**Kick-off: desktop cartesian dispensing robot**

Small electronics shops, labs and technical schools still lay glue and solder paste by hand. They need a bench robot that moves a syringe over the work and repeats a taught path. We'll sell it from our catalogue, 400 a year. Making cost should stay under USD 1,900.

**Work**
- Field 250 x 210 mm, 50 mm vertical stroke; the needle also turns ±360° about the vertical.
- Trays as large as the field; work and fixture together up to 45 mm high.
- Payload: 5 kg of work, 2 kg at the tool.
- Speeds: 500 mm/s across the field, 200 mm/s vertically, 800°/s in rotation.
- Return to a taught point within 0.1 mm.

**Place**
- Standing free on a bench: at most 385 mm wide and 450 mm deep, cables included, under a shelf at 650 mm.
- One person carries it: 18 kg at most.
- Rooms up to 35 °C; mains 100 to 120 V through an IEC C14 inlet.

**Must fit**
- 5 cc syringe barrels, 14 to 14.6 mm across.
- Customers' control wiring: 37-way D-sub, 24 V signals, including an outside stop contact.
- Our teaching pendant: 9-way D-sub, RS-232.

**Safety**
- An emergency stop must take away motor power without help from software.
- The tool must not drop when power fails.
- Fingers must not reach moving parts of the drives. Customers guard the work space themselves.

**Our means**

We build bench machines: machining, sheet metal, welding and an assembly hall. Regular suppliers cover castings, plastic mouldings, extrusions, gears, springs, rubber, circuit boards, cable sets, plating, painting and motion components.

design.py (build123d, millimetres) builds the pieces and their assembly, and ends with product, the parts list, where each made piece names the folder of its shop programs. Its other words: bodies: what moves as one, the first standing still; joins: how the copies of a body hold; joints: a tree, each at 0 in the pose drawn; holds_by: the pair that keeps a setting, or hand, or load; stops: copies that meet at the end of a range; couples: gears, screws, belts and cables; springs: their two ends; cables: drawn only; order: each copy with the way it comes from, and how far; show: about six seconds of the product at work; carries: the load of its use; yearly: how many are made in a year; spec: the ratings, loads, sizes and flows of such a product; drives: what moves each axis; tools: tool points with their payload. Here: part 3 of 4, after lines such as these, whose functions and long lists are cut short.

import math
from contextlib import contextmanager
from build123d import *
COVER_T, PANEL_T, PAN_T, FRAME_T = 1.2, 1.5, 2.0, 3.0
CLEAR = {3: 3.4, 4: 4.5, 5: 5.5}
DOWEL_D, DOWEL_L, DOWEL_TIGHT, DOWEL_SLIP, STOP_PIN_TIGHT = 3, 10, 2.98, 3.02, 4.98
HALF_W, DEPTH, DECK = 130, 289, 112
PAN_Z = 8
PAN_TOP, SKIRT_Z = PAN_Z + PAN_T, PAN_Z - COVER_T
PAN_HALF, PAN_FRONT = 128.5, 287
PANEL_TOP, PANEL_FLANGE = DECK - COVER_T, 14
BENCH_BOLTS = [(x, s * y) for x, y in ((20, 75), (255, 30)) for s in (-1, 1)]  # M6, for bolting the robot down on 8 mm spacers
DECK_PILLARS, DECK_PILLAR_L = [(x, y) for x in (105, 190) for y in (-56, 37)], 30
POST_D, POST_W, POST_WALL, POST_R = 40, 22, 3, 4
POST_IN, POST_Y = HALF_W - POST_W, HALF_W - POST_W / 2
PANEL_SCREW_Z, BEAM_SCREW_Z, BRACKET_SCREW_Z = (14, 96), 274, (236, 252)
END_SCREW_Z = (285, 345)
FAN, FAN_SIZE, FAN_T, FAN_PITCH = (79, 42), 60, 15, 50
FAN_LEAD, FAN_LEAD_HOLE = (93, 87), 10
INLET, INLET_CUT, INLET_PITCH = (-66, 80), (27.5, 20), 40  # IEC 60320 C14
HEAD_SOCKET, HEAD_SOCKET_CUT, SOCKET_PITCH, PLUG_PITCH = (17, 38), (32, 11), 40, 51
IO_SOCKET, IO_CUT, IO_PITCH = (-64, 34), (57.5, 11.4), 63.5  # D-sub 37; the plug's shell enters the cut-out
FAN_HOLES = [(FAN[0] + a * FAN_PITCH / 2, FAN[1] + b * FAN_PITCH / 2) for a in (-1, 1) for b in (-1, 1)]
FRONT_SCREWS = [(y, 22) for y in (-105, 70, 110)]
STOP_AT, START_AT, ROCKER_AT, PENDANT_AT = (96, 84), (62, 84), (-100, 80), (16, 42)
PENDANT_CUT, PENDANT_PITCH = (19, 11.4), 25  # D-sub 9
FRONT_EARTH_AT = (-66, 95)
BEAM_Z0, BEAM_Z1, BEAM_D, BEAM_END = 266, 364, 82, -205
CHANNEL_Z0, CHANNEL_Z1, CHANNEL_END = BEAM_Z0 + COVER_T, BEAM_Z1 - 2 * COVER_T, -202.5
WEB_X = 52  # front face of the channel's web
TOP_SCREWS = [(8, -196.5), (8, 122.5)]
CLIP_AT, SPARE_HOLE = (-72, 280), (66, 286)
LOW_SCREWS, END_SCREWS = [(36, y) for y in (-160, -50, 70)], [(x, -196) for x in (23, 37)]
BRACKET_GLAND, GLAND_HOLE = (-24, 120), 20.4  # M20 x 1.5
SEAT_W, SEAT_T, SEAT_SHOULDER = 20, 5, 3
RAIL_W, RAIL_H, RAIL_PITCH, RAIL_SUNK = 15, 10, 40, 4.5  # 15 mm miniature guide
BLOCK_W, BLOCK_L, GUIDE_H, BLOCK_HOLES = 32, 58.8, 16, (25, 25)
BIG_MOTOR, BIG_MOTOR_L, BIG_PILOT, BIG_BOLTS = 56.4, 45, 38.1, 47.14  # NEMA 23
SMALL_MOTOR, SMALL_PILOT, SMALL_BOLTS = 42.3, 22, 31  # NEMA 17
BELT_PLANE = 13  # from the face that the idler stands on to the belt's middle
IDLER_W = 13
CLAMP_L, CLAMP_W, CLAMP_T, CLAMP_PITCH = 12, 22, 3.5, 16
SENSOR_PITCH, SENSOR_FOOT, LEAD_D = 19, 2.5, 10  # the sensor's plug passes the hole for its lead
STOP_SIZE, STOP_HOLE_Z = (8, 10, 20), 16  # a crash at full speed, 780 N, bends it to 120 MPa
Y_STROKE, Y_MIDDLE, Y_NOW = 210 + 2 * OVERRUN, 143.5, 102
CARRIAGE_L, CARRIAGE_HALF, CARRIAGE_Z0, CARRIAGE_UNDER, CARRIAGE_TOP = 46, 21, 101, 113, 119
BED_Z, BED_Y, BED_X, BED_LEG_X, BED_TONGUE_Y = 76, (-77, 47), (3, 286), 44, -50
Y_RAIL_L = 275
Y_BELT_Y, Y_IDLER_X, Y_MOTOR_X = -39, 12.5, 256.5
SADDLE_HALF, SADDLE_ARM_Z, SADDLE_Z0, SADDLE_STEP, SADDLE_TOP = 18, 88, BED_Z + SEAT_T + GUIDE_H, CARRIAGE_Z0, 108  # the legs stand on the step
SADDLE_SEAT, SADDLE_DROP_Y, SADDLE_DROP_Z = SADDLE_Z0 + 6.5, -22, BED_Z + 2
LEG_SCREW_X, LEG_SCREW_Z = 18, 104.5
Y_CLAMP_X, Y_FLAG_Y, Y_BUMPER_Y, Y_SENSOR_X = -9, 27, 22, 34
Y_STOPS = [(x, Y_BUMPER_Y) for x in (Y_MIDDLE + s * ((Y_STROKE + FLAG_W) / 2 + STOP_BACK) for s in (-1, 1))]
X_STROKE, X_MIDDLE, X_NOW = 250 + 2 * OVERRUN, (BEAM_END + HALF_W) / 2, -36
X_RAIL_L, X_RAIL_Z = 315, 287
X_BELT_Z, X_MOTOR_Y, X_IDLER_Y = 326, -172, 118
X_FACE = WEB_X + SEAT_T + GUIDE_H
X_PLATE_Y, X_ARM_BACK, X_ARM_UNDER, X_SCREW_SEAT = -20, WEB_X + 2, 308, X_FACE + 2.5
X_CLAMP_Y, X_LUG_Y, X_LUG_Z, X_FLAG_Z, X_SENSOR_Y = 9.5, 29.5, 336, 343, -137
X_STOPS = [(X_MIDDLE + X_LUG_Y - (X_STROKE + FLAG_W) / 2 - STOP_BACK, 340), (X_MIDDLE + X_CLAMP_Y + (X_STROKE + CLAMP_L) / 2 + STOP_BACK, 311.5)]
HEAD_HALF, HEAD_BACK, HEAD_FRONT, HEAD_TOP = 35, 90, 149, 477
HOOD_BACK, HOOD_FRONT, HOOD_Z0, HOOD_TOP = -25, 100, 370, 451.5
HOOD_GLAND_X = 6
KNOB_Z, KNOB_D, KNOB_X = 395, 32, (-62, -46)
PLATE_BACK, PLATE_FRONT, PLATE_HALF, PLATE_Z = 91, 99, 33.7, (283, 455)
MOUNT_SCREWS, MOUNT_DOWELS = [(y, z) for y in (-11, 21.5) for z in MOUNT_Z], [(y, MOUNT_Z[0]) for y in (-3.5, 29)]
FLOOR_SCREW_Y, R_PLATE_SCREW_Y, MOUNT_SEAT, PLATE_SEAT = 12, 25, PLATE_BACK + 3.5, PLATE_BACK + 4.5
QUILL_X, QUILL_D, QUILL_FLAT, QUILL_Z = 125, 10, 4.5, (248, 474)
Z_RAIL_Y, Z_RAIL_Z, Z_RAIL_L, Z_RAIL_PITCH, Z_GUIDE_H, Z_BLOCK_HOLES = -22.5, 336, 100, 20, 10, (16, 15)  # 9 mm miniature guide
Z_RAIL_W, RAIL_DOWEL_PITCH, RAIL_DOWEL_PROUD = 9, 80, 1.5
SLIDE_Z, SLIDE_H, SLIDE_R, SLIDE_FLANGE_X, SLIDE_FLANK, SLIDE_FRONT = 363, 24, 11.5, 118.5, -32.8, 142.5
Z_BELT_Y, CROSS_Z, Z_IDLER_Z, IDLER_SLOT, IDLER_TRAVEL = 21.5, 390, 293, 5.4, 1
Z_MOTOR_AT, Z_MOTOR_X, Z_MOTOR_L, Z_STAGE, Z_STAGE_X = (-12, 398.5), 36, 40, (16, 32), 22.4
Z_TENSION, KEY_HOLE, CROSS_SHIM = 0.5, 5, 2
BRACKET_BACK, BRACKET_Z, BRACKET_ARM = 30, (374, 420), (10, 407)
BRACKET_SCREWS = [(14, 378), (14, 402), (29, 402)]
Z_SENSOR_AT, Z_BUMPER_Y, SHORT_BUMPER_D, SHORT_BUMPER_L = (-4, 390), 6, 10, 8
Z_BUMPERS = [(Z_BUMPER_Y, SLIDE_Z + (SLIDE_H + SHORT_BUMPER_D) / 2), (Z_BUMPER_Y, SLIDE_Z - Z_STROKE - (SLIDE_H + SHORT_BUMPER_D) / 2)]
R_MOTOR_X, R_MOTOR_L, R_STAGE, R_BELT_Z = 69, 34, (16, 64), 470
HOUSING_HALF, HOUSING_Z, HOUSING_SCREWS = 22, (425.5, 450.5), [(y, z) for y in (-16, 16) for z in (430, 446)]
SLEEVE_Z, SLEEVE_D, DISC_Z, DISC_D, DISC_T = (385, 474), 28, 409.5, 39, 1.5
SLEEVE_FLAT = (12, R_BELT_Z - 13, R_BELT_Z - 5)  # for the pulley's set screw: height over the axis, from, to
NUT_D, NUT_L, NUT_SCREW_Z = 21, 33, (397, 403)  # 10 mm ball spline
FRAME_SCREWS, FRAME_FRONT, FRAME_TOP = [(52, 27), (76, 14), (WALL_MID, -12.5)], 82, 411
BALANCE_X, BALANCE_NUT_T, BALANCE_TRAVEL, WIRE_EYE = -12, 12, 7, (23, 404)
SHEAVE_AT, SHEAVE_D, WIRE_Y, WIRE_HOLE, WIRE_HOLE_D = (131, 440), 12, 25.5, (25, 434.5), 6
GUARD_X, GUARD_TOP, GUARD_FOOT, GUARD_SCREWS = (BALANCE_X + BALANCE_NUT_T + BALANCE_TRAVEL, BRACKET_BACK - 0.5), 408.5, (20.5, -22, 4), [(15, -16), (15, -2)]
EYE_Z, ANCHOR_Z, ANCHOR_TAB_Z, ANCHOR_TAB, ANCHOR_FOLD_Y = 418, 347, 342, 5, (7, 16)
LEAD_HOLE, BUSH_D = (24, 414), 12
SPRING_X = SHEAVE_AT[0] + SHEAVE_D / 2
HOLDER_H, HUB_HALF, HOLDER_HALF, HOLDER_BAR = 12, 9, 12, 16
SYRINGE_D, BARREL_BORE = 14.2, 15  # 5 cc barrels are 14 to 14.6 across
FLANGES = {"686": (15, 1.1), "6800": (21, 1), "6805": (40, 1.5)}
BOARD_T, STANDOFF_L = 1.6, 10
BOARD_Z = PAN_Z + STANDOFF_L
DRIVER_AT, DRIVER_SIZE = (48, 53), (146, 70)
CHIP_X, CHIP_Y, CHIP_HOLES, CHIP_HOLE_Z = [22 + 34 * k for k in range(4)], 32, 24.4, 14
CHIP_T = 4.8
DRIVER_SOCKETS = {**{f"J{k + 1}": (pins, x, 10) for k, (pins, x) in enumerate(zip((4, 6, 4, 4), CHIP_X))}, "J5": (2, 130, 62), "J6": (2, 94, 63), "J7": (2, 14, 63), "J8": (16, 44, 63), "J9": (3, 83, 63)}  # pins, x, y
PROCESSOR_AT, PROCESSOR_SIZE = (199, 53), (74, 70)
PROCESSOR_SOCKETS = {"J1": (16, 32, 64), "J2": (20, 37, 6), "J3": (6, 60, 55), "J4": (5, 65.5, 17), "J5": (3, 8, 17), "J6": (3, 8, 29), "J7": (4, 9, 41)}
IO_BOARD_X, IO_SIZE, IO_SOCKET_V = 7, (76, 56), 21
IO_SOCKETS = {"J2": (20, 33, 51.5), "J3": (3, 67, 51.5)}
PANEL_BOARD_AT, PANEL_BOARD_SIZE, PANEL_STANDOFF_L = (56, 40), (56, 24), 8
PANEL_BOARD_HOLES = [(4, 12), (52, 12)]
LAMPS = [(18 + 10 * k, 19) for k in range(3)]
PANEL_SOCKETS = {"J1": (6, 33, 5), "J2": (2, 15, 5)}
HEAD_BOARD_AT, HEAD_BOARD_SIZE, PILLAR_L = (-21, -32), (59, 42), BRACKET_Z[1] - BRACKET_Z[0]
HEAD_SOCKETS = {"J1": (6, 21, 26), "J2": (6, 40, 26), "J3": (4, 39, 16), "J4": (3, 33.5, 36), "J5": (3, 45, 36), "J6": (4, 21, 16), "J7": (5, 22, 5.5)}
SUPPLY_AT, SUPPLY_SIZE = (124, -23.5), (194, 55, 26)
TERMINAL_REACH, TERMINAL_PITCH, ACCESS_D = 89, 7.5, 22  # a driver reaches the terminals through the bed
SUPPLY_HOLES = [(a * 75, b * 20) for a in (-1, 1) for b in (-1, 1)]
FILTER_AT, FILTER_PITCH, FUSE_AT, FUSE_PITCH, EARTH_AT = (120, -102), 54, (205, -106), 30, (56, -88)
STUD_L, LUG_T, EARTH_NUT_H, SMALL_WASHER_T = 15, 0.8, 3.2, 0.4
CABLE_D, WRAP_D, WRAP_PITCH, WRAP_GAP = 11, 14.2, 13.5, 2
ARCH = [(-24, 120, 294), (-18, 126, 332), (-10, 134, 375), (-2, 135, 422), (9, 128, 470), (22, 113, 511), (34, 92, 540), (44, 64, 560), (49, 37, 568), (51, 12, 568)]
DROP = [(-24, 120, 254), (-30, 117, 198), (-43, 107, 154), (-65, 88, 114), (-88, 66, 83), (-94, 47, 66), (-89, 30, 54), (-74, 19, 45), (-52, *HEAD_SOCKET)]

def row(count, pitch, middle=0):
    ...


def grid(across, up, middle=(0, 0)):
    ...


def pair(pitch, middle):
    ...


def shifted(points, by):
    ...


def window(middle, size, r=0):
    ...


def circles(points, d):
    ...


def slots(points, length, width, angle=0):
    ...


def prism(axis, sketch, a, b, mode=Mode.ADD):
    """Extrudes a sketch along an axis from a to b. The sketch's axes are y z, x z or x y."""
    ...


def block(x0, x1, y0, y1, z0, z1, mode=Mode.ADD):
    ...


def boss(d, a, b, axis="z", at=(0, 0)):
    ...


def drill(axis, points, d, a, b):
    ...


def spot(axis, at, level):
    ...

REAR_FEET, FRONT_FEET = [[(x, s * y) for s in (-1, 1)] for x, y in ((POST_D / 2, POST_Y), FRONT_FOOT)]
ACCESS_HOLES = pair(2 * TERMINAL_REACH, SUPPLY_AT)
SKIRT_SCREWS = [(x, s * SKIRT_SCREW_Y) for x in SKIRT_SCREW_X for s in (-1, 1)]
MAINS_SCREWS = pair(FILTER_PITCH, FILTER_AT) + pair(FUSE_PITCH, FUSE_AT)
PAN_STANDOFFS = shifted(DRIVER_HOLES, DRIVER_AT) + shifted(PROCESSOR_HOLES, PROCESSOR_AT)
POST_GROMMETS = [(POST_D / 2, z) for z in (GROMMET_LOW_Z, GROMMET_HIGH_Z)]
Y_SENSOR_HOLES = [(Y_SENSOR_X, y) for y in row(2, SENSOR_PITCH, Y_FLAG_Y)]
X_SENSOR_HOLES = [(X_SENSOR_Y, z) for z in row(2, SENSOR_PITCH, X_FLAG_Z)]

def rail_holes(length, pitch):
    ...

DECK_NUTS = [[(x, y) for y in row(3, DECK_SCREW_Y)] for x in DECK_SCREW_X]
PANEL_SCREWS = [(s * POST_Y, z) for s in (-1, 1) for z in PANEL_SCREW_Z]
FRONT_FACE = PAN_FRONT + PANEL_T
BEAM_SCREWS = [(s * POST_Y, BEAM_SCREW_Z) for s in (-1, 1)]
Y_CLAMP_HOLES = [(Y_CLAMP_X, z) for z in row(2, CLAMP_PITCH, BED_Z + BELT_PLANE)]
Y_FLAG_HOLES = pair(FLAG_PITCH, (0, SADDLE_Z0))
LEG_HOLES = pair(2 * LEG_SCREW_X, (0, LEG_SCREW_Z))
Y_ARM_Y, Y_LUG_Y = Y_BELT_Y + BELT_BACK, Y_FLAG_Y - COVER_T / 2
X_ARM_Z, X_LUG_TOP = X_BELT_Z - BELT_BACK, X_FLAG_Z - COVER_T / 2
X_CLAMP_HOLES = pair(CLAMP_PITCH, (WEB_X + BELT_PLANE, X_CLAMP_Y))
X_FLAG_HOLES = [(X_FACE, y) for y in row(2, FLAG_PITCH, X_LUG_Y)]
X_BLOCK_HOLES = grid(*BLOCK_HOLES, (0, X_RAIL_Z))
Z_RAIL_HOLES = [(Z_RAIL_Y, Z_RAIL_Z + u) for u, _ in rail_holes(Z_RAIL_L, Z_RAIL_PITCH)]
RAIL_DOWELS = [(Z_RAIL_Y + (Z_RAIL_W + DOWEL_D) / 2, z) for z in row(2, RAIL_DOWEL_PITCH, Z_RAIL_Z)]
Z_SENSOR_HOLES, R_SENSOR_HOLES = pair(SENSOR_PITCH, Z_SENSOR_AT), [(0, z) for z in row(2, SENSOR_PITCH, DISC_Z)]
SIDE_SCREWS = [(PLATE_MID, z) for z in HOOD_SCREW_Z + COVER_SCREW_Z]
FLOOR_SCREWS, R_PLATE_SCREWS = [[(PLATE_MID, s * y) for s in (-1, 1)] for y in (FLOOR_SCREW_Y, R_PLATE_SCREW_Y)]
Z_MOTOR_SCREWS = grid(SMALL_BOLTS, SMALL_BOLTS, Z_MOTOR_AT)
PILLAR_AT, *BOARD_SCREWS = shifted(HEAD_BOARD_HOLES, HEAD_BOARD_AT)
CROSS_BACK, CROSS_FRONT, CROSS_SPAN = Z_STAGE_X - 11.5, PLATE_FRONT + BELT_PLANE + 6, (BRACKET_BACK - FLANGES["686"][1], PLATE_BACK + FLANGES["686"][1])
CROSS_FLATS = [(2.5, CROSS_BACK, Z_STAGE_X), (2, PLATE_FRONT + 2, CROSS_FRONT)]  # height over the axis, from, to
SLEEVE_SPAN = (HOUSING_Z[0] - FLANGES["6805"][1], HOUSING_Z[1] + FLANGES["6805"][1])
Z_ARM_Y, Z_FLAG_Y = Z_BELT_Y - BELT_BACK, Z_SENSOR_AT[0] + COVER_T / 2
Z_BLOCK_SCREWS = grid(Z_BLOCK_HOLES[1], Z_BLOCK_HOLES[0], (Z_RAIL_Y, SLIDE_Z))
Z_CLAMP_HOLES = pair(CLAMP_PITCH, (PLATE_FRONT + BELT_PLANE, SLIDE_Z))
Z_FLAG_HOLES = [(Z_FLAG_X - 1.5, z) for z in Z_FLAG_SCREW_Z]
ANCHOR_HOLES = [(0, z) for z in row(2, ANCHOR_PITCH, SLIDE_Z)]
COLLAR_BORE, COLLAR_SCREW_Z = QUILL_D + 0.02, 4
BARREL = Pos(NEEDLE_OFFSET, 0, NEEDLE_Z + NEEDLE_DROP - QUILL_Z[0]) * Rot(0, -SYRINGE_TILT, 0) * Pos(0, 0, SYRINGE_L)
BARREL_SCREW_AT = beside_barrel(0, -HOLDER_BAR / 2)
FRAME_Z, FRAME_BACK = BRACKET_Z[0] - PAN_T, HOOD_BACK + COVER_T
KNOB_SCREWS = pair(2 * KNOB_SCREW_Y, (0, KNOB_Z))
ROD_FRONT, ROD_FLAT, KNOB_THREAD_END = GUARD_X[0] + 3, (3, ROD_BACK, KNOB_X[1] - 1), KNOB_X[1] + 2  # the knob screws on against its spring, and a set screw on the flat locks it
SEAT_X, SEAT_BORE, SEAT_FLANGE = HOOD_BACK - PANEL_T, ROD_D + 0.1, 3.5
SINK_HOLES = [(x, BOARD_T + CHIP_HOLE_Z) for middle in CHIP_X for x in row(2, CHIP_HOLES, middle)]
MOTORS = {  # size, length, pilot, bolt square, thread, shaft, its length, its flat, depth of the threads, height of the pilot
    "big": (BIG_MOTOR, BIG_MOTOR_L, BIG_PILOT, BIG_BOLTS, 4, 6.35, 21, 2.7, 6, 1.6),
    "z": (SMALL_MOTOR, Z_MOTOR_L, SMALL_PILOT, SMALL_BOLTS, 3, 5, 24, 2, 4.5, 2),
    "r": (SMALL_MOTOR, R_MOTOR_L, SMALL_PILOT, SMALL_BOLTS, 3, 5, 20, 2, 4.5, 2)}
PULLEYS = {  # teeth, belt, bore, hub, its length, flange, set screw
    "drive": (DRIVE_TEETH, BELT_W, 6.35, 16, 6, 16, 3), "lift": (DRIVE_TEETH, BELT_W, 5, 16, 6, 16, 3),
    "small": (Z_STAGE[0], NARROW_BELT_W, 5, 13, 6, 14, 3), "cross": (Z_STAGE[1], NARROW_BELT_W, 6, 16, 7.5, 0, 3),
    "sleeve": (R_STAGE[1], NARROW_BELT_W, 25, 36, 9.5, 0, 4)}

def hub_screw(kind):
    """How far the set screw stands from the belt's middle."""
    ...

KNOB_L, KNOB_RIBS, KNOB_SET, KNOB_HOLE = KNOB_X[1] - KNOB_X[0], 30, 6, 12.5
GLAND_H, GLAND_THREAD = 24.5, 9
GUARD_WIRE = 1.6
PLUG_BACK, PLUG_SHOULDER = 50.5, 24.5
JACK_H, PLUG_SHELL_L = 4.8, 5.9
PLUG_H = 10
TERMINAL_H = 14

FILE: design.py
def make_supply():
    length, width, height = SUPPLY_SIZE
    with BuildPart() as supply:
        block(-length / 2, length / 2, -width / 2, width / 2, 0, 4)
        block(-length / 2 + 12, length / 2 - 12, -width / 2, width / 2, 0, height)
        block(-length / 2 + 1, length / 2 - 1, -15, 15, 0, TERMINAL_H)
        screw_heads = [(side * TERMINAL_REACH, y) for side, count in ((-1, 3), (1, 2)) for y in row(count, TERMINAL_PITCH)]
        prism("z", circles(screw_heads, 5), TERMINAL_H, TERMINAL_H + 1.5)
        drill("z", SUPPLY_HOLES, 3, 0, 5)
    return supply.part


def make_filter():
    with BuildPart() as can:
        prism("z", slots([(0, 0)], FILTER_PITCH + 10, 12), 0, 1)
        prism("z", window((0, 0), (42, 35), 3), 0, 28)
        for y in (-10, 10):
            block(-28, 28, y - 0.4, y + 0.4, 17, 23)
        drill("z", pair(FILTER_PITCH, (0, 0)), 3.6, 0, 1)
    return can.part


def make_fuse_holder():
    with BuildPart() as holder:
        prism("z", slots([(0, 0)], FUSE_PITCH + 8, 14), 0, 3)
        prism("z", window((0, 0), (14, 28), 1.5), 0, 15)
        for y in (-8, 8):
            block(-2.4, 2.4, y - 0.4, y + 0.4, 15, 22)
        drill("z", pair(FUSE_PITCH, (0, 0)), CLEAR[3], 0, 3)
    return holder.part


def make_ring_terminal():
    with BuildPart() as lug:
        boss(8, 0, LUG_T)
        block(0, 10, -2, 2, 0, LUG_T)
        boss(4, 9, 16, "x", (0, 2))
        drill("z", [(0, 0)], 4.3, 0, LUG_T)
    return lug.part


# ======== Assembly: each call adds copies to a body, and a step to the order
PX, NX, PY, NY, UP, DOWN = (1, 0, 0), (-1, 0, 0), (0, 1, 0), (0, -1, 0), (0, 0, 1), (0, 0, -1)
PLACES, BODIES, JOINS, STEPS = {}, {"frame": []}, [], [[]]
CARRIAGE_AT, HEAD_AT = Location((Y_NOW, 0, 0)), Location((0, X_NOW, 0))
ON_HEAD = ("head", "z slide", "quill", "sleeve", "r rotor", "z rotor", "cross shaft", "z idler", "knob", "balance nut", "wire eye")


def at(point=(0, 0, 0), z=UP, x=None):
    return Location(Plane(origin=point, z_dir=z, x_dir=x or (PY if z[0] else PX)))


def on(axis, points, level, z, x=None):
    return [at(spot(axis, p, level), z, x) for p in points]


def copies(piece, body, places):
    frame = HEAD_AT if body in ON_HEAD else CARRIAGE_AT if body == "carriage" else Location()
    known = PLACES.setdefault(piece, [])
    names = [f"{piece}-{len(known) + k + 1}" for k in range(len(places))]
    known += [frame * place for place in places]
    BODIES.setdefault(body, []).extend(names)
    return names


def step(names, way=None, travel=30, **more):
    STEPS[-1].append({"put": names, **({"from": list(way), "travel": travel} if way else {}), **more})
    return names[0]


def fit(piece, body, places=None, way=None, travel=30, join=None, **more):
    names = copies(piece, body, [at()] if places is None else places if isinstance(places, list) else [places])
    if join:
        JOINS.extend([name, *join] for name in names)
    return step(names, way, travel, **more)


def screws(size, body, axis, points, level, way, travel=None):
    fit(size, body, on(axis, points, level, way), way, travel or int(size.rpartition("x")[2]) + 4)


@contextmanager
def group(name, way, travel, **more):
    STEPS.append([])
    yield
    steps = STEPS.pop()
    STEPS[-1].append({"group": name, "steps": steps})
    step(["@" + name], way, travel, **more)


def motor(label, kind, pulley, body, rotor, place, belt_distance, set_screw="Set screw M3x4"):
    """A motor with its pulley, which a set screw locks on the shaft's flat."""
    brake = copies("Z brake", body, [place * Pos(0, 0, -Z_MOTOR_L)]) if kind == "z" else []
    step(copies(f"{label} stator", body, [place]) + copies(f"{label} rotor", rotor, [place]) + brake)
    wheel = place * Pos(0, 0, belt_distance)
    fit(PULLEY_NAMES[pulley], rotor, wheel, Plane(place).z_dir, 30)
    lock_pulley(pulley, rotor, wheel, MOTORS[kind][7])


def lock_pulley(kind, body, wheel, flat):
    size = PULLEYS[kind][6]
    fit(f"Set screw M{size}x{size + 1}", body, wheel * at((flat + size + 1, 0, -hub_screw(kind)), PX), Plane(wheel).x_dir, 10)


def idler(body, wheel, place, wall, length, inward, nut_from=None):
    """An idler, laid into its slack belt, drawn out to its hole and bolted through a wall: with the lock nut behind the wall, if it has a way there, or else on top."""
    way, middle = Plane(place).z_dir, place * Pos(0, 0, BELT_PLANE)
    top, behind = middle * Pos(0, 0, IDLER_W / 2), place * at((0, 0, -wall), DOWN)
    fit("Idler spacer", body, place, way, 30)
    step(copies("Idler core", body, [middle]) + copies("Idler wheel", wheel, [middle]), path=[list(Vector(inward) * 10), list(way * 25)])
    if nut_from:
        fit("Lock nut", body, behind, nut_from, 20)
    fit(f"Button screw M5x{length}", body, top if nut_from else behind, way if nut_from else -way, length + 2)
    if not nut_from:
        fit("Lock nut", body, top, way, 20)


def clinch(size, sheet, axis, points, level, way, body="frame"):
    fit(f"Clinch nut M{size}", body, on(axis, points, level, way), way, 5, join=(sheet, "press"))


def bumpers(posts):
    """One on each stop post, facing the other. It is brought in between the posts from the open side, after welding and painting, and screwed home."""
    for place, side in zip(posts, (1, -1)):
        fit("Bumper", "frame", place * at((side * STOP_SIZE[0] / 2, 0, STOP_HOLE_Z), (side, 0, 0)), path=[list(Plane(place).x_dir * side * 8), list(Plane(place).z_dir * 30)])


def bearing(name, inner_body, outer_body, face, way, housing, travel, flange_first=False):
    """A flanged bearing, with its flange on the side that way points to; face lies on its outer end.
    The first of a pair is pressed onto its shaft by the inner ring, and with it into the housing by the flange.
    The second is pressed by both rings at once, with shaft and housing on a stepped anvil, so that no force passes the balls."""
    place = at(face, [-v for v in way])
    inner, outer = copies(f"Inner ring {name}", inner_body, [place]), copies(f"Outer ring {name}", outer_body, [place])
    JOINS.append([outer[0], housing, "press"])
    return step(inner + outer, [-v for v in way] if flange_first else way, travel)


def on_shaft(name, shaft):
    JOINS.extend([f"Inner ring {name}-{k}", shaft, "press"] for k in (1, 2))  # a push fit, size on size; a shoulder or collar and the balls hold each ring along the shaft

def earth(point, way, *stacks):
    """Ring terminals on an earth stud, each stack under its own toothed washer and nut; the paint is masked there."""
    level = 0
    for leads in stacks:
        for piece, toward in (*[("Ring terminal", w) for w in leads], ("Toothed washer", leads[0]), ("Nut M4", leads[0])):
            fit(piece, "frame", at(point, way, toward) * Pos(0, 0, level), way, 15)
            level += EARTH_NUT_H if piece == "Nut M4" else LUG_T


def connectors(board, body, place, sockets):
    for ref, (pins, x, y) in sockets.items():
        name = "Power connector" if (board, ref) == ("Driver board-1", "J5") else f"Connector {pins}"
        fit(name, body, place * Pos(x, y, BOARD_T), Plane(place).z_dir, 15, join=(board, "solder"))


PULLEY_NAMES = {"drive": "Drive pulley", "lift": "Lift pulley", "small": "Motor pulley", "cross": "Cross pulley", "sleeve": "Sleeve pulley"}
Y_SEAT_AT, X_SEAT_AT = at((Y_MIDDLE, 0, BED_Z)), at((WEB_X, X_MIDDLE, X_RAIL_Z), PX, NY)

Y_POSTS, X_POSTS = on("z", Y_STOPS, BED_Z, UP), on("x", X_STOPS, WEB_X, PX)

# Short headed screws are bought with a nylon locking patch, which is harmless to plastics. All set screws, and the longer screws of motors, guides and carriages, go in with medium thread locker.
# ---- The welded frame: MIG fillets, stitched. The Y seat is milled before the beam is welded on, and the X seat last, square to it.
fit("Pan", "frame")
fit("Standoff M3x10", "frame", on("z", PAN_STANDOFFS, PAN_Z, UP), DOWN, 15, join=("Pan-1", "press"))
fit("Earth stud", "frame", at((*EARTH_AT, PAN_Z)), DOWN, 20, join=("Pan-1", "press"))
clinch(4, "Pan-1", "z", FRONT_FEET, PAN_TOP, UP)
clinch(6, "Pan-1", "z", BENCH_BOLTS, PAN_TOP, UP)
clinch(4, "Pan-1", "x", FRONT_SCREWS, PAN_FRONT - PAN_T, NX)
clinch(3, "Pan-1", "z", SKIRT_SCREWS, PAN_TOP, UP)
clinch(3, "Pan-1", "z", MAINS_SCREWS, PAN_Z, DOWN)
fit("Near post", "frame", None, NX, 50, join=("Pan-1", "weld"))
fit("Far post", "frame", None, NX, 50, join=("Pan-1", "weld"))
for name, place in zip(("Near post-1", "Far post-1"), on("z", REAR_FEET, PAN_Z, UP)):
    fit("Foot plate", "frame", place, DOWN, 10, join=(name, "weld"))
fit("Y bed", "frame", None, UP, 40, join=("Pan-1", "weld"))
fit("Y rail seat", "frame", Y_SEAT_AT, UP, 20, join=("Y bed-1", "weld"))
fit("Stop post", "frame", Y_POSTS, UP, 20, join=("Y bed-1", "weld"))
with group("beam", UP, 110):
    fit("Beam channel", "frame", join=("Near post-1", "weld"))
    clinch(4, "Beam channel-1", "z", TOP_SCREWS, CHANNEL_Z1 - FRAME_T, DOWN)
JOINS.append(["Beam channel-1", "Far post-1", "weld"])
fit("X rail seat", "frame", X_SEAT_AT, PX, 20, join=("Beam channel-1", "weld"))
fit("Stop post", "frame", X_POSTS, PX, 20, join=("Beam channel-1", "weld"))
fit("Grommet", "frame", on("y", POST_GROMMETS, POST_IN, PY), NY, 8, join=("Far post-1", "snap"))
fit("Foot", "frame", on("z", REAR_FEET + FRONT_FEET, PAN_Z, UP), DOWN, 10)
screws("Pan screw M4x8", "frame", "z", REAR_FEET + FRONT_FEET, PAN_Z - 4, DOWN)

# ---- Mains side and boards
fit("Supply", "frame", at((*SUPPLY_AT, PAN_TOP)), NX, 240)
screws("Pan screw M3x6", "frame", "z", shifted(SUPPLY_HOLES, SUPPLY_AT), PAN_Z, DOWN)
fit("Filter", "frame", at((*FILTER_AT, PAN_TOP)), UP, 80)
screws("Pan screw M3x5", "frame", "z", pair(FILTER_PITCH, FILTER_AT), PAN_TOP + 1, UP)
fit("Fuse holder", "frame", at((*FUSE_AT, PAN_TOP)), UP, 80)
screws("Pan screw M3x8", "frame", "z", pair(FUSE_PITCH, FUSE_AT), PAN_TOP + 3, UP)
earth((*EARTH_AT, PAN_TOP), UP, (NX,), (NY, PX))
fit("Blanking plug", "frame", on("z", ACCESS_HOLES, BED_Z - FRAME_T, UP), UP, 10, join=("Y bed-1", "snap"))
DRIVER, PROCESSOR = at((*DRIVER_AT, BOARD_Z)), at((*PROCESSOR_AT, BOARD_Z))
with group("driver", UP, 110):
    fit("Driver board", "frame", DRIVER)
    connectors("Driver board-1", "frame", DRIVER, DRIVER_SOCKETS)
    with group("power stage", UP, 20):
        fit("Heat sink", "frame", DRIVER)
        fit("Driver chip", "frame", [DRIVER * Pos(x, CHIP_Y, BOARD_T) for x in CHIP_X], NY, 10, join=("Driver board-1", "solder"))
        screws("Pan screw M3x8", "frame", "y", shifted(SINK_HOLES, (DRIVER_AT[0], BOARD_Z)), DRIVER_AT[1] + CHIP_Y - CHIP_T / 2, NY)
with group("processor", UP, 110):
    fit("Processor board", "frame", PROCESSOR)
    connectors("Processor board-1", "frame", PROCESSOR, PROCESSOR_SOCKETS)
screws("Pan screw M3x6", "frame", "z", PAN_STANDOFFS, BOARD_Z + BOARD_T, UP, 80)

# ---- Y axis
Y_BELT_Z, Y_MOTOR = BED_Z + BELT_PLANE, at((Y_MOTOR_X, Y_BELT_Y, BED_Z - FRAME_T))
fit("Y rail", "frame", Y_SEAT_AT * Pos(0, 0, SEAT_T), UP, 20)
screws("Cap screw M3x10", "frame", "z", shifted(rail_holes(Y_RAIL_L, RAIL_PITCH), (Y_MIDDLE, 0)), BED_Z + SEAT_T + RAIL_H - RAIL_SUNK, UP, 40)
fit("Y block", "carriage", at((0, 0, BED_Z + SEAT_T)), NX, 140)
with group("y motor", PX, 70):
    motor("XY", "big", "drive", "frame", "y rotor", Y_MOTOR, BELT_PLANE + FRAME_T)
screws("Cap screw M4x8", "frame", "z", grid(BIG_BOLTS, BIG_BOLTS, (Y_MOTOR_X, Y_BELT_Y)), BED_Z, UP)
fit("Y belt", "frame", at((Y_IDLER_X, Y_BELT_Y, Y_BELT_Z)), UP, 20)
idler("frame", "y idler", at((Y_IDLER_X, Y_BELT_Y, BED_Z)), FRAME_T, 30, PX)
fit("Sensor", "frame", at((Y_SENSOR_X, Y_FLAG_Y, BED_Z)), UP, 20)
screws("Pan screw M3x6", "frame", "z", Y_SENSOR_HOLES, BED_Z + SENSOR_FOOT, UP, 45)
bumpers(Y_POSTS)
with group("saddle", UP, 40):
    fit("Saddle", "carriage")
    for side, way in ((-1, NY), (1, PY)):
        fit("Dowel", "carriage", at((0, side * (CARRIAGE_HALF - DOWEL_L), LEG_SCREW_Z), way), way, 15, join=("Saddle-1", "press"))
screws("Cap screw M3x10", "carriage", "z", grid(*BLOCK_HOLES), SADDLE_SEAT, UP)
fit("Belt clamp", "carriage", at((Y_CLAMP_X, Y_ARM_Y, Y_BELT_Z), NY), path=[[0, -3, 0], [0, 0, 30]])
screws("Cap screw M3x8", "carriage", "y", Y_CLAMP_HOLES, Y_ARM_Y - CLAMP_T, NY)
fit("Flag", "carriage", at((0, Y_LUG_Y + COVER_T, SADDLE_Z0), NY), PY, 10)
screws("Pan screw M3x6", "carriage", "y", Y_FLAG_HOLES, Y_LUG_Y + COVER_T, PY)

# ---- X axis
X_MOTOR = at((WEB_X - FRAME_T, X_MOTOR_Y, X_BELT_Z), PX)
fit("X rail", "frame", X_SEAT_AT * Pos(0, 0, SEAT_T), PX, 20)
screws("Cap screw M3x10", "frame", "x", shifted(rail_holes(X_RAIL_L, RAIL_PITCH), (X_MIDDLE, X_RAIL_Z)), WEB_X + SEAT_T + RAIL_H - RAIL_SUNK, PX)
fit("X block", "head", at((WEB_X + SEAT_T, 0, X_RAIL_Z), PX), NY, 170)
with group("x motor", NX, 80):
    motor("XY", "big", "drive", "frame", "x rotor", X_MOTOR, BELT_PLANE + FRAME_T)
screws("Cap screw M4x8", "frame", "x", grid(BIG_BOLTS, BIG_BOLTS, (X_MOTOR_Y, X_BELT_Z)), WEB_X, PX)
fit("X belt", "frame", at((WEB_X + BELT_PLANE, X_MOTOR_Y, X_BELT_Z), PX), PX, 20)
idler("frame", "x idler", at((WEB_X, X_IDLER_Y, X_BELT_Z), PX), FRAME_T, 30, NY, NY)
fit("Sensor", "frame", at((WEB_X, X_SENSOR_Y, X_FLAG_Z), PX), PX, 20)
screws("Pan screw M3x6", "frame", "x", X_SENSOR_HOLES, WEB_X + SENSOR_FOOT, PX)
bumpers(X_POSTS)
with group("x carriage", PX, 50):  # its dowels are pressed in on the bench
    fit("X carriage", "head")
    fit("Dowel", "head", on("x", MOUNT_DOWELS, PLATE_BACK - 6, PX), PX, 15, join=("X carriage-1", "press"))
screws("Cap screw M3x6", "head", "x", X_BLOCK_HOLES, X_SCREW_SEAT, PX)
fit("Belt clamp", "head", at((WEB_X + BELT_PLANE, X_CLAMP_Y, X_ARM_Z), UP, PY), path=[[0, 0, 3], [0, -52, 0], [50, 0, 0]])
screws("Cap screw M3x8", "head", "z", X_CLAMP_HOLES, X_ARM_Z + CLAMP_T, UP)
fit("Flag", "head", at((X_FACE, X_LUG_Y, X_LUG_TOP), UP, NY), UP, 10)
screws("Pan screw M3x6", "head", "z", X_FLAG_HOLES, X_LUG_TOP + COVER_T, UP)

# ---- Panels
REAR = lambda middle: at((-PANEL_T, *middle), NX, NY)
FRONT = lambda middle: at((FRONT_FACE, *middle), PX, PY)
IO_PORT = REAR(IO_SOCKET) * Rot(0, 0, 180)  # the row of 19 pins is the lower one, as on the board
IO_BOARD = at((IO_BOARD_X, IO_SOCKET[0] - IO_SIZE[0] / 2, IO_SOCKET[1] - IO_SOCKET_V), PX)
PANEL_BOARD_X = FRONT_FACE - PANEL_STANDOFF_L
PANEL_BOARD = at((PANEL_BOARD_X, PANEL_BOARD_AT[0] + PANEL_BOARD_SIZE[0], PANEL_BOARD_AT[1]), NX, NY)
with group("rear panel", NX, 60):
    fit("Rear panel", "frame")
    clinch(4, "Rear panel-1", "z", DECK_NUTS[0], PANEL_TOP - PANEL_T, DOWN)
    clinch(3, "Rear panel-1", "x", FAN_HOLES, 0, PX)
    fit("Inlet", "frame", REAR(INLET), NX, 30)
    screws("Countersunk screw M3x8", "frame", "x", pair(INLET_PITCH, INLET), -PANEL_T - 3, NX)
    fit("Nut M3", "frame", on("x", pair(INLET_PITCH, INLET), 0, PX, UP), PX, 10)
    fit("Head socket", "frame", REAR(HEAD_SOCKET), PX, 20)
    screws("Pan screw M3x5", "frame", "x", pair(SOCKET_PITCH, HEAD_SOCKET), -PANEL_T, NX)
    with group("io board", PX, 30):
        fit("IO board", "frame", IO_BOARD)
        fit("IO socket", "frame", IO_PORT, NX, 15, join=("IO board-1", "solder"))
        screws("Pan screw M3x5", "frame", "x", pair(IO_PITCH, IO_SOCKET), IO_BOARD_X + BOARD_T, PX)
        connectors("IO board-1", "frame", IO_BOARD, IO_SOCKETS)
    fit("Jack post", "frame", [REAR(p) for p in pair(IO_PITCH, IO_SOCKET)], NX, 10)
    fit("Fan grommet", "frame", at((-PANEL_T, *FAN_LEAD), PX), NX, 8, join=("Rear panel-1", "snap"))
    fit("Fan", "frame", REAR(FAN), NX, 20)
    fit("Fan guard", "frame", REAR(FAN) * Pos(0, 0, FAN_T), NX, 10)
    screws("Pan screw M3x20", "frame", "x", FAN_HOLES, -PANEL_T - FAN_T - GUARD_WIRE, NX)
screws("Pan screw M3x6", "frame", "x", PANEL_SCREWS, -PANEL_T, NX)  # the posts are masked here, which earths the plated panel
with group("front panel", PX, 50):
    fit("Front panel", "frame")
    clinch(4, "Front panel-1", "z", DECK_NUTS[1], PANEL_TOP - PANEL_T, DOWN)
    fit("Standoff M3x8", "frame", on("x", shifted(PANEL_BOARD_HOLES, PANEL_BOARD_AT), FRONT_FACE, NX), PX, 12, join=("Front panel-1", "press"))
    fit("Earth stud", "frame", at((FRONT_FACE, *FRONT_EARTH_AT), NX), PX, 20, join=("Front panel-1", "press"))
    earth((PAN_FRONT, *FRONT_EARTH_AT), NX, (NY,))
    fit("Stop button", "frame", FRONT(STOP_AT), PX, 35)
    fit("Stop button nut", "frame", at((PAN_FRONT, *STOP_AT), NX), NX, 35)
    fit("Start button", "frame", FRONT(START_AT), PX, 35)
    fit("Start button nut", "frame", at((PAN_FRONT, *START_AT), NX), NX, 35)
    fit("Mains switch", "frame", FRONT(ROCKER_AT), PX, 25, join=("Front panel-1", "snap"))
    fit("Pendant socket", "frame", FRONT(PENDANT_AT), NX, 15)
    fit("Jack post", "frame", [FRONT(p) for p in pair(PENDANT_PITCH, PENDANT_AT)], PX, 10)
    with group("panel board", NX, 20):
        fit("Panel board", "frame", PANEL_BOARD)
        fit("Lamp", "frame", on("x", shifted(LAMPS, PANEL_BOARD_AT), PANEL_BOARD_X, PX), PX, 10, join=("Panel board-1", "solder"))
        connectors("Panel board-1", "frame", PANEL_BOARD, PANEL_SOCKETS)
    screws("Pan screw M3x6", "frame", "x", shifted(PANEL_BOARD_HOLES, PANEL_BOARD_AT), PANEL_BOARD_X - BOARD_T, NX)
screws("Pan screw M4x6", "frame", "x", FRONT_SCREWS, FRONT_FACE, PX)

# ---- Covers of the beam
with group("beam rear cover", NX, 30):
    fit("Beam rear cover", "frame")
    clinch(4, "Beam rear cover-1", "x", [CLIP_AT], 0, PX)
screws("Pan screw M3x6", "frame", "x", BEAM_SCREWS, -COVER_T, NX)
fit("Beam end cover", "frame", None, NY, 25)
fit("Beam front cover", "frame", None, DOWN, 40)
screws("Pan screw M3x6", "frame", "z", END_SCREWS + LOW_SCREWS, BEAM_Z0, DOWN)
fit("Beam end plate", "frame", None, PY, 20)
screws("Pan screw M3x6", "frame", "y", [(POST_D / 2, z) for z in END_SCREW_Z], HALF_W + COVER_T, PY)
fit("Clip", "frame", at((-COVER_T, *CLIP_AT)), NX, 10)
screws("Pan screw M4x8", "frame", "x", [CLIP_AT], -COVER_T - 2.6, NX)

# ---- The head, built on the bench
QUILL, Z_RAIL = at((QUILL_X, 0, 0)), at((PLATE_FRONT, Z_RAIL_Y, Z_RAIL_Z), PX, UP)
CROSS, Z_MOTOR, R_MOTOR = at((0, Z_BELT_Y, CROSS_Z), PX), at((Z_MOTOR_X, *Z_MOTOR_AT), NX, UP), at((R_MOTOR_X, 0, PLATE_Z[1]), UP, PY)
ROD, HEAD_BOARD = at((0, 0, KNOB_Z), PX, DOWN), at((*HEAD_BOARD_AT, BRACKET_Z[1]))
SLIDE_ENDS = row(2, SLIDE_H + 2 * FLANGES["6800"][1], SLIDE_Z)
Z_STAGE_SPAN = math.dist(Z_MOTOR_AT, (Z_BELT_Y, CROSS_Z))
with group("head", PX, 200):
    fit("Head plate", "head")
    fit("Stop pin", "head", on("x", Z_BUMPERS, PLATE_BACK, PX), PX, 20, join=("Head plate-1", "press"))
    fit("Dowel", "head", on("x", RAIL_DOWELS, PLATE_FRONT + RAIL_DOWEL_PROUD, NX), PX, 15, join=("Head plate-1", "press"))
    fit("Z rail", "head", Z_RAIL, PX, 15)
    screws("Cap screw M3x8", "head", "x", Z_RAIL_HOLES, PLATE_FRONT + 3, PX)
    fit("Z block", "z slide", at((PLATE_FRONT, Z_RAIL_Y, SLIDE_Z), PX, UP), UP, 50)
    fit("Sensor", "head", [at((PLATE_FRONT, *Z_SENSOR_AT), PX, UP), at((PLATE_FRONT, 0, DISC_Z), PX)], PX, 15)
    screws("Pan screw M3x8", "head", "x", Z_SENSOR_HOLES + R_SENSOR_HOLES, PLATE_FRONT + SENSOR_FOOT, PX)
    fit("Bush", "head", at((PLATE_FRONT, *LEAD_HOLE), PX), PX, 15, join=("Head plate-1", "press"))
    for k, place in enumerate(on("x", Z_BUMPERS, PLATE_FRONT, PX), 1):
        fit("Short bumper", "head", place, PX, 15, join=(f"Stop pin-{k}", "press"))
    with group("z motor bracket", NX, 30):
        fit("Z motor bracket", "head")
        with group("cross shaft", PX, 85):
            fit("Cross shaft", "cross shaft", CROSS)
            bearing("686", "cross shaft", "head", (CROSS_SPAN[1], Z_BELT_Y, CROSS_Z), PX, "Z motor bracket-1", 85, flange_first=True)
        bearing("686", "cross shaft", "head", (CROSS_SPAN[0], Z_BELT_Y, CROSS_Z), NX, "Z motor bracket-1", 25)
        on_shaft("686", "Cross shaft-1")
        with group("z motor", PX, 80):
            motor("Z", "z", "small", "head", "z rotor", Z_MOTOR, Z_MOTOR_X - Z_STAGE_X)
        screws("Cap screw M3x10", "head", "x", Z_MOTOR_SCREWS, BRACKET_BACK, NX)
        fit("Shim", "cross shaft", CROSS * Pos(0, 0, CROSS_SPAN[0] - CROSS_SHIM), NX, 25)
        fit("Z stage belt", "head", at((Z_STAGE_X, *Z_MOTOR_AT), PX, (0, Z_BELT_Y - Z_MOTOR_AT[0], CROSS_Z - Z_MOTOR_AT[1])), NX, 15)
        CROSS_WHEEL = at((Z_STAGE_X, Z_BELT_Y, CROSS_Z), PX)
        fit("Cross pulley", "cross shaft", CROSS_WHEEL, NX, 25)  # it has no flanges, and slides into the belt
        lock_pulley("cross", "cross shaft", CROSS_WHEEL, CROSS_FLATS[0][0])
    screws("Cap screw M3x10", "head", "x", BRACKET_SCREWS, PLATE_SEAT, PX)
    LIFT_WHEEL = CROSS * Pos(0, 0, PLATE_FRONT + BELT_PLANE)
    fit("Lift pulley", "cross shaft", LIFT_WHEEL, PX, 25)
    lock_pulley("lift", "cross shaft", LIFT_WHEEL, CROSS_FLATS[1][0])
    fit("Z belt", "head", at((PLATE_FRONT + BELT_PLANE, Z_BELT_Y, Z_IDLER_Z), PX, UP), PX, 20)
    idler("head", "z idler", at((PLATE_FRONT, Z_BELT_Y, Z_IDLER_Z), PX), PLATE_FRONT - PLATE_BACK, 35, UP, NX)
    # The slide is screwed to its block first. The housing then hangs on the quill, in line with it: it is shimmed, and screwed down last, with the slide at the top.
    with group("quill unit", PX, 50):
        fit("Spline housing", "head")
        with group("spline sleeve", DOWN, 60):
            fit("Spline sleeve", "sleeve", QUILL)
            bearing("6805", "sleeve", "head", (QUILL_X, 0, SLEEVE_SPAN[0]), DOWN, "Spline housing-1", 55, flange_first=True)
        bearing("6805", "sleeve", "head", (QUILL_X, 0, SLEEVE_SPAN[1]), UP, "Spline housing-1", 35)
        on_shaft("6805", "Spline sleeve-1")
        fit("Spline nut", "sleeve", QUILL * Pos(0, 0, SLEEVE_Z[0] + 1), DOWN, 40)
        screws("Set screw M3x5", "sleeve", "x", [(0, z) for z in NUT_SCREW_Z], QUILL_X + SLEEVE_D / 2, PX)
        fit("Sleeve ring", "sleeve", QUILL * Pos(0, 0, SLEEVE_SPAN[1]), UP, 30)
        fit("Sleeve pulley", "sleeve", QUILL * Pos(0, 0, R_BELT_Z), UP, 30)
        lock_pulley("sleeve", "sleeve", QUILL * Pos(0, 0, R_BELT_Z), SLEEVE_FLAT[0])
        fit("Sheave", "head", at(spot("y", SHEAVE_AT, HOUSING_HALF + 0.1), PY), PY, 10)
        fit("Shoulder screw", "head", at(spot("y", SHEAVE_AT, HOUSING_HALF), PY), PY, 20)
        with group("z slide", DOWN, 100):
            fit("Z slide", "z slide")
            with group("spline shaft", DOWN, 130):  # the press's stop sets the bearing's place on the shaft
                fit("Spline shaft", "quill", QUILL)
                bearing("6800", "quill", "z slide", (QUILL_X, 0, SLIDE_ENDS[0]), DOWN, "Z slide-1", 110)
            bearing("6800", "quill", "z slide", (QUILL_X, 0, SLIDE_ENDS[1]), UP, "Z slide-1", 110)
            on_shaft("6800", "Spline shaft-1")
            fit("Z flag", "z slide", None, UP, 30)
            screws("Pan screw M3x6", "z slide", "y", Z_FLAG_HOLES, Z_FLAG_Y - COVER_T, NY)
            for level, way in zip(SLIDE_ENDS, (DOWN, UP)):
                fit("Quill collar", "quill", at((QUILL_X, 0, level), way), way, 110)
            screws("Set screw M3x4", "quill", "x", [(0, SLIDE_ENDS[0] - COLLAR_SCREW_Z), (0, SLIDE_ENDS[1] + COLLAR_SCREW_Z)], QUILL_X + QUILL_D / 2 + 4, PX)
    screws("Cap screw M3x12", "z slide", "x", Z_BLOCK_SCREWS, SLIDE_FLANGE_X, PX)
    fit("Housing shim", "head", None, NY, 50)
    screws("Cap screw M4x10", "head", "x", HOUSING_SCREWS, PLATE_SEAT, NX)
    fit("Belt clamp", "z slide", at((PLATE_FRONT + BELT_PLANE, Z_ARM_Y, SLIDE_Z), PY, UP), path=[[0, 3, 0], [50, 0, 0]])
    screws("Cap screw M3x8", "z slide", "y", Z_CLAMP_HOLES, Z_ARM_Y + CLAMP_T, PY)
    with group("spring anchor", PX, 22):
        fit("Spring anchor", "z slide")
        clinch(3, "Spring anchor-1", "z", [(SPRING_X, WIRE_Y)], ANCHOR_TAB_Z - PAN_T, DOWN, "z slide")
    screws("Button screw M3x8", "z slide", "x", ANCHOR_HOLES, SLIDE_FRONT + PAN_T, PX)
    with group("r motor unit", NX, 60):
        with group("r motor", None, 0):
            motor("R", "r", "small", "head", "r rotor", R_MOTOR, R_BELT_Z - PLATE_Z[1])
        fit("R motor plate", "head", None, UP, 30)
        screws("Cap screw M3x6", "head", "z", grid(SMALL_BOLTS, SMALL_BOLTS, (R_MOTOR_X, 0)), PLATE_Z[1] + FRAME_T, UP)
    screws("Cap screw M3x8", "head", "z", R_PLATE_SCREWS, PLATE_Z[1] + FRAME_T, UP)
    fit("R belt", "head", at((R_MOTOR_X, 0, R_BELT_Z)), UP, 15)
    with group("knob frame", DOWN, 70, path=[[-25, 0, 0], [0, 0, -60]]):
        fit("Knob frame", "head")
        clinch(3, "Knob frame-1", "x", KNOB_SCREWS, FRAME_BACK + PAN_T, PX, "head")
        with group("balance rod", PX, 50):
            fit("Balance rod", "knob", ROD)
            fit("Balance nut", "balance nut", None, PX, 30)
        with group("belt guard", PX, 20):
            fit("Belt guard", "head")
            clinch(3, "Belt guard-1", "z", GUARD_SCREWS, BRACKET_Z[0] + PANEL_T, UP, "head")
        screws("Pan screw M3x6", "head", "z", GUARD_SCREWS, FRAME_Z, DOWN)
        fit("Pillar", "head", at((*PILLAR_AT, BRACKET_Z[0])), UP, 40)
        screws("Pan screw M3x8", "head", "z", [PILLAR_AT], FRAME_Z, DOWN)
    screws("Pan screw M3x6", "head", "z", FRAME_SCREWS, FRAME_Z, DOWN)
    with group("head board", UP, 20):
        fit("Head board", "head", HEAD_BOARD)
        connectors("Head board-1", "head", HEAD_BOARD, HEAD_SOCKETS)
    screws("Pan screw M3x6", "head", "z", [PILLAR_AT, *BOARD_SCREWS], BRACKET_Z[1] + BOARD_T, UP)
    fit("Spring post", "z slide", at((SPRING_X, WIRE_Y, ANCHOR_TAB_Z)), UP, 10)
    fit("Wire eye", "wire eye", at((SPRING_X, WIRE_Y, EYE_Z)), PY, 20)
    fit("Balance spring", "z slide", at((SPRING_X, WIRE_Y, ANCHOR_Z)), PY, 20)
    with group("head floor", DOWN, 40):
        fit("Head floor", "head")
        fit("Felt ring", "head", QUILL * Pos(0, 0, PLATE_Z[0]), UP, 10, join=("Head floor-1", "glue"))
    screws("Pan screw M3x8", "head", "z", FLOOR_SCREWS, PLATE_Z[0] - FRAME_T, DOWN)
screws("Cap screw M4x10", "head", "x", MOUNT_SCREWS, MOUNT_SEAT, PX)
fit("Beam top cover", "frame", None, NY, 340)  # it slides on and off under the head
screws("Button screw M4x8", "frame", "z", TOP_SCREWS, BEAM_Z1, UP)

# ---- Deck
fit("Deck pillar", "frame", on("z", DECK_PILLARS, BED_Z, UP), UP, 50)
fit("Bumper", "frame", on("z", DECK_PILLARS, BED_Z + DECK_PILLAR_L, UP), UP, 10)
with group("centre strip", UP, 20):
    fit("Centre strip", "frame")
    fit("Strip stiffener", "frame", None, DOWN, 10, join=("Centre strip-1", "weld"))  # spot welds
fit("Carriage", "carriage", None, UP, 30)
for side, way in ((-1, NY), (1, PY)):
    screws("Cap screw M3x8", "carriage", "y", LEG_HOLES, side * CARRIAGE_HALF, way)
fit("Near base cover", "frame", path=[[45, 0, 0], [0, -130, 0]])
fit("Far base cover", "frame", path=[[45, 0, 0], [0, 130, 0]])
screws("Button screw M4x6", "frame", "z", DECK_NUTS[0] + DECK_NUTS[1], DECK, UP, 60)
fit("Small toothed washer", "frame", on("z", SKIRT_SCREWS, SKIRT_Z, DOWN), DOWN, 10)  # they bite through the paint and earth the covers
screws("Pan screw M3x6", "frame", "z", SKIRT_SCREWS, SKIRT_Z - SMALL_WASHER_T, DOWN)

# ---- Covers of the head, knob, cable, tool
fit("Head cover", "head", None, UP, 210)
with group("hood", NX, 130):  # the cable's three plugs pass the gland's hole, and are plugged in with the hood 60 mm short of home
    fit("Hood", "head")
    fit("Gland", "head", at((HOOD_GLAND_X, 0, HOOD_TOP)), UP, 15)
    fit("Gland nut", "head", at((HOOD_GLAND_X, 0, HOOD_TOP - COVER_T), DOWN), DOWN, 15)
for side, way in ((-1, NY), (1, PY)):
    screws("Pan screw M3x6", "head", "y", SIDE_SCREWS, side * HEAD_HALF, way)
fit("Knob plate", "head", None, NX, 40)
screws("Pan screw M3x6", "head", "x", KNOB_SCREWS, SEAT_X, NX)
fit("Spring seat", "knob", at((SEAT_X, 0, KNOB_Z), NX), NX, 40)
fit("Knob spring", "knob", at((SEAT_X - SEAT_FLANGE, 0, KNOB_Z), NX), NX, 40)

fit("Knob", "knob", at((KNOB_X[1], 0, KNOB_Z), NX, DOWN), NX, 20)
screws("Set screw M4x12", "knob", "z", [(KNOB_X[1] - KNOB_SET, 0)], KNOB_Z - ROD_FLAT[0] - 12, DOWN)
fit("Cable bracket", "frame", None, NX, 20)
screws("Cap screw M3x6", "frame", "x", [(POST_Y, z) for z in BRACKET_SCREW_Z], -FRAME_T, NX)
fit("Gland", "frame", at((*BRACKET_GLAND, BEAM_Z0)), UP, 15)
fit("Gland nut", "frame", at((*BRACKET_GLAND, BEAM_Z0 - FRAME_T), DOWN), DOWN, 15)
fit("Spiral wrap", "frame", in_place="wound")
fit("Head plug", "frame", REAR(HEAD_SOCKET), NX, 15)
screws("Pan screw M3x30", "frame", "x", pair(PLUG_PITCH, HEAD_SOCKET), -PANEL_T - PLUG_SHOULDER, NX)
fit("Shorting plug", "frame", IO_PORT, NX, 15)
fit("Thumb screw", "frame", [REAR(p) * Pos(0, 0, JACK_H + 1) for p in pair(IO_PITCH, IO_SOCKET)], NX, 10)
HOLDER = at((QUILL_X, 0, QUILL_Z[0]), UP, PY)
fit("Tool holder", "quill", HOLDER, DOWN, 25)
screws("Set screw M4x5", "quill", "x", [(0, QUILL_Z[0] + HOLDER_H / 2)], QUILL_X + QUILL_FLAT + 5, PX)
fit("Syringe", "quill", HOLDER * BARREL, Plane(HOLDER * BARREL).z_dir, 95)
fit("Barrel screw", "quill", HOLDER * at(spot("y", BARREL_SCREW_AT, -SYRINGE_D / 2), NY), PX, 10)


# ======== Wiring
# The leads are tied to the frame and to one another every 80 mm; the ties and the insulated push-on terminals are left off
def lead(d, finish, body, corners):
    """A lead along straight runs, with bends of a little over three diameters' radius."""
    shift = Vector(0, X_NOW, 0) if body in ON_HEAD else Vector()
    points = [Vector(p) + shift for p in corners]
    ways = [(b - a).normalized() for a, b in zip(points, points[1:])]
    through = [(points[0], ways[0])]
    for corner, before, after in zip(points[1:], ways, ways[1:]):
        back = 3.3 * d * math.tan(math.radians(before.get_angle(after)) / 2)
        through += [(corner - before * back, before), (corner + after * back, after)]
    through.append((points[-1], ways[-1]))
    return {"d": d, "finish": finish, "through": [[body, [round(v, 2) for v in p], [round(v, 3) for v in w]] for p, w in through]}


def plug_top(board, sockets, ref, along=0):
    return tuple((board * Pos(sockets[ref][1] + along, sockets[ref][2], BOARD_T + PLUG_H)).position)


def rising(start, z, *rest):
    """From a plug straight up to z, then on."""
    return [start, (*start[:2], z), *rest]


def smooth(points, first, last):
    path = Edge.make_spline([Vector(p) for p in points], [Vector(first), Vector(last)])
    return [["frame", list(p), [round(v, 3) for v in path.tangent_at(path.param_at_point(Vector(p)))]] for p in points]


driver = lambda ref, along=0: plug_top(DRIVER, DRIVER_SOCKETS, ref, along)
processor = lambda ref: plug_top(PROCESSOR, PROCESSOR_SOCKETS, ref)
junction = lambda ref, along=0: plug_top(HEAD_BOARD, HEAD_SOCKETS, ref, along)
CABLES = []
CABLES.append({"d": CABLE_D, "finish": "black rubber", "through": [
    *[[body, p, [-v for v in way]] for body, p, way in smooth(DROP, DOWN, PX)[::-1]], *smooth(ARCH, UP, NY),
    ["head", [41, X_NOW + 12, 546], [-0.45, -0.35, -0.82]], ["head", [16, X_NOW, 498], [-0.42, 0, -0.9]], ["head", [HOOD_GLAND_X, X_NOW, HOOD_TOP + GLAND_H], list(DOWN)], ["head", [HOOD_GLAND_X, X_NOW, HOOD_TOP - GLAND_THREAD], list(DOWN)]]})
WIRE_WAY = [0.95, 0.02, 0.31]
CABLES.append({"d": 1, "finish": "steel", "through": [
    ["balance nut", [BALANCE_X + BALANCE_NUT_T, X_NOW + WIRE_EYE[0], WIRE_EYE[1]], WIRE_WAY],
    ["head", [SHEAVE_AT[0] - 1.9, X_NOW + WIRE_Y, SHEAVE_AT[1] + 5.7], WIRE_WAY],
    ["head", [SPRING_X, X_NOW + WIRE_Y, SHEAVE_AT[1]], list(DOWN)], ["wire eye", [SPRING_X, X_NOW + WIRE_Y, EYE_Z + 9], list(DOWN)]]})
LIVE, NEUTRAL, EARTH, PLUS, MINUS, SHEATH = "brown plastic", "blue plastic", "green plastic", "red plastic", "black plastic", "grey plastic"
INLET_TAB, ROCKER_TAB, BUTTON_TAB, SOCKET_BACK, FUSE_TAB, FILTER_TAB, TERMINALS = 20.5, FRONT_FACE - 17.1, FRONT_FACE - 29, 13.5, PAN_TOP + 22, PAN_TOP + 20, PAN_TOP + TERMINAL_H
io_plug = lambda ref: plug_top(IO_BOARD, IO_SOCKETS, ref)
panel_plug = lambda ref, along=0: plug_top(PANEL_BOARD, PANEL_SOCKETS, ref, along)
MAINS_X, RAIL_X = row(2, 2 * TERMINAL_REACH + 10, SUPPLY_AT[0])
(EARTH_Y, LIVE_Y, NEUTRAL_Y), (MINUS_Y, PLUS_Y) = [row(count, TERMINAL_PITCH, SUPPLY_AT[1]) for count in (3, 2)]
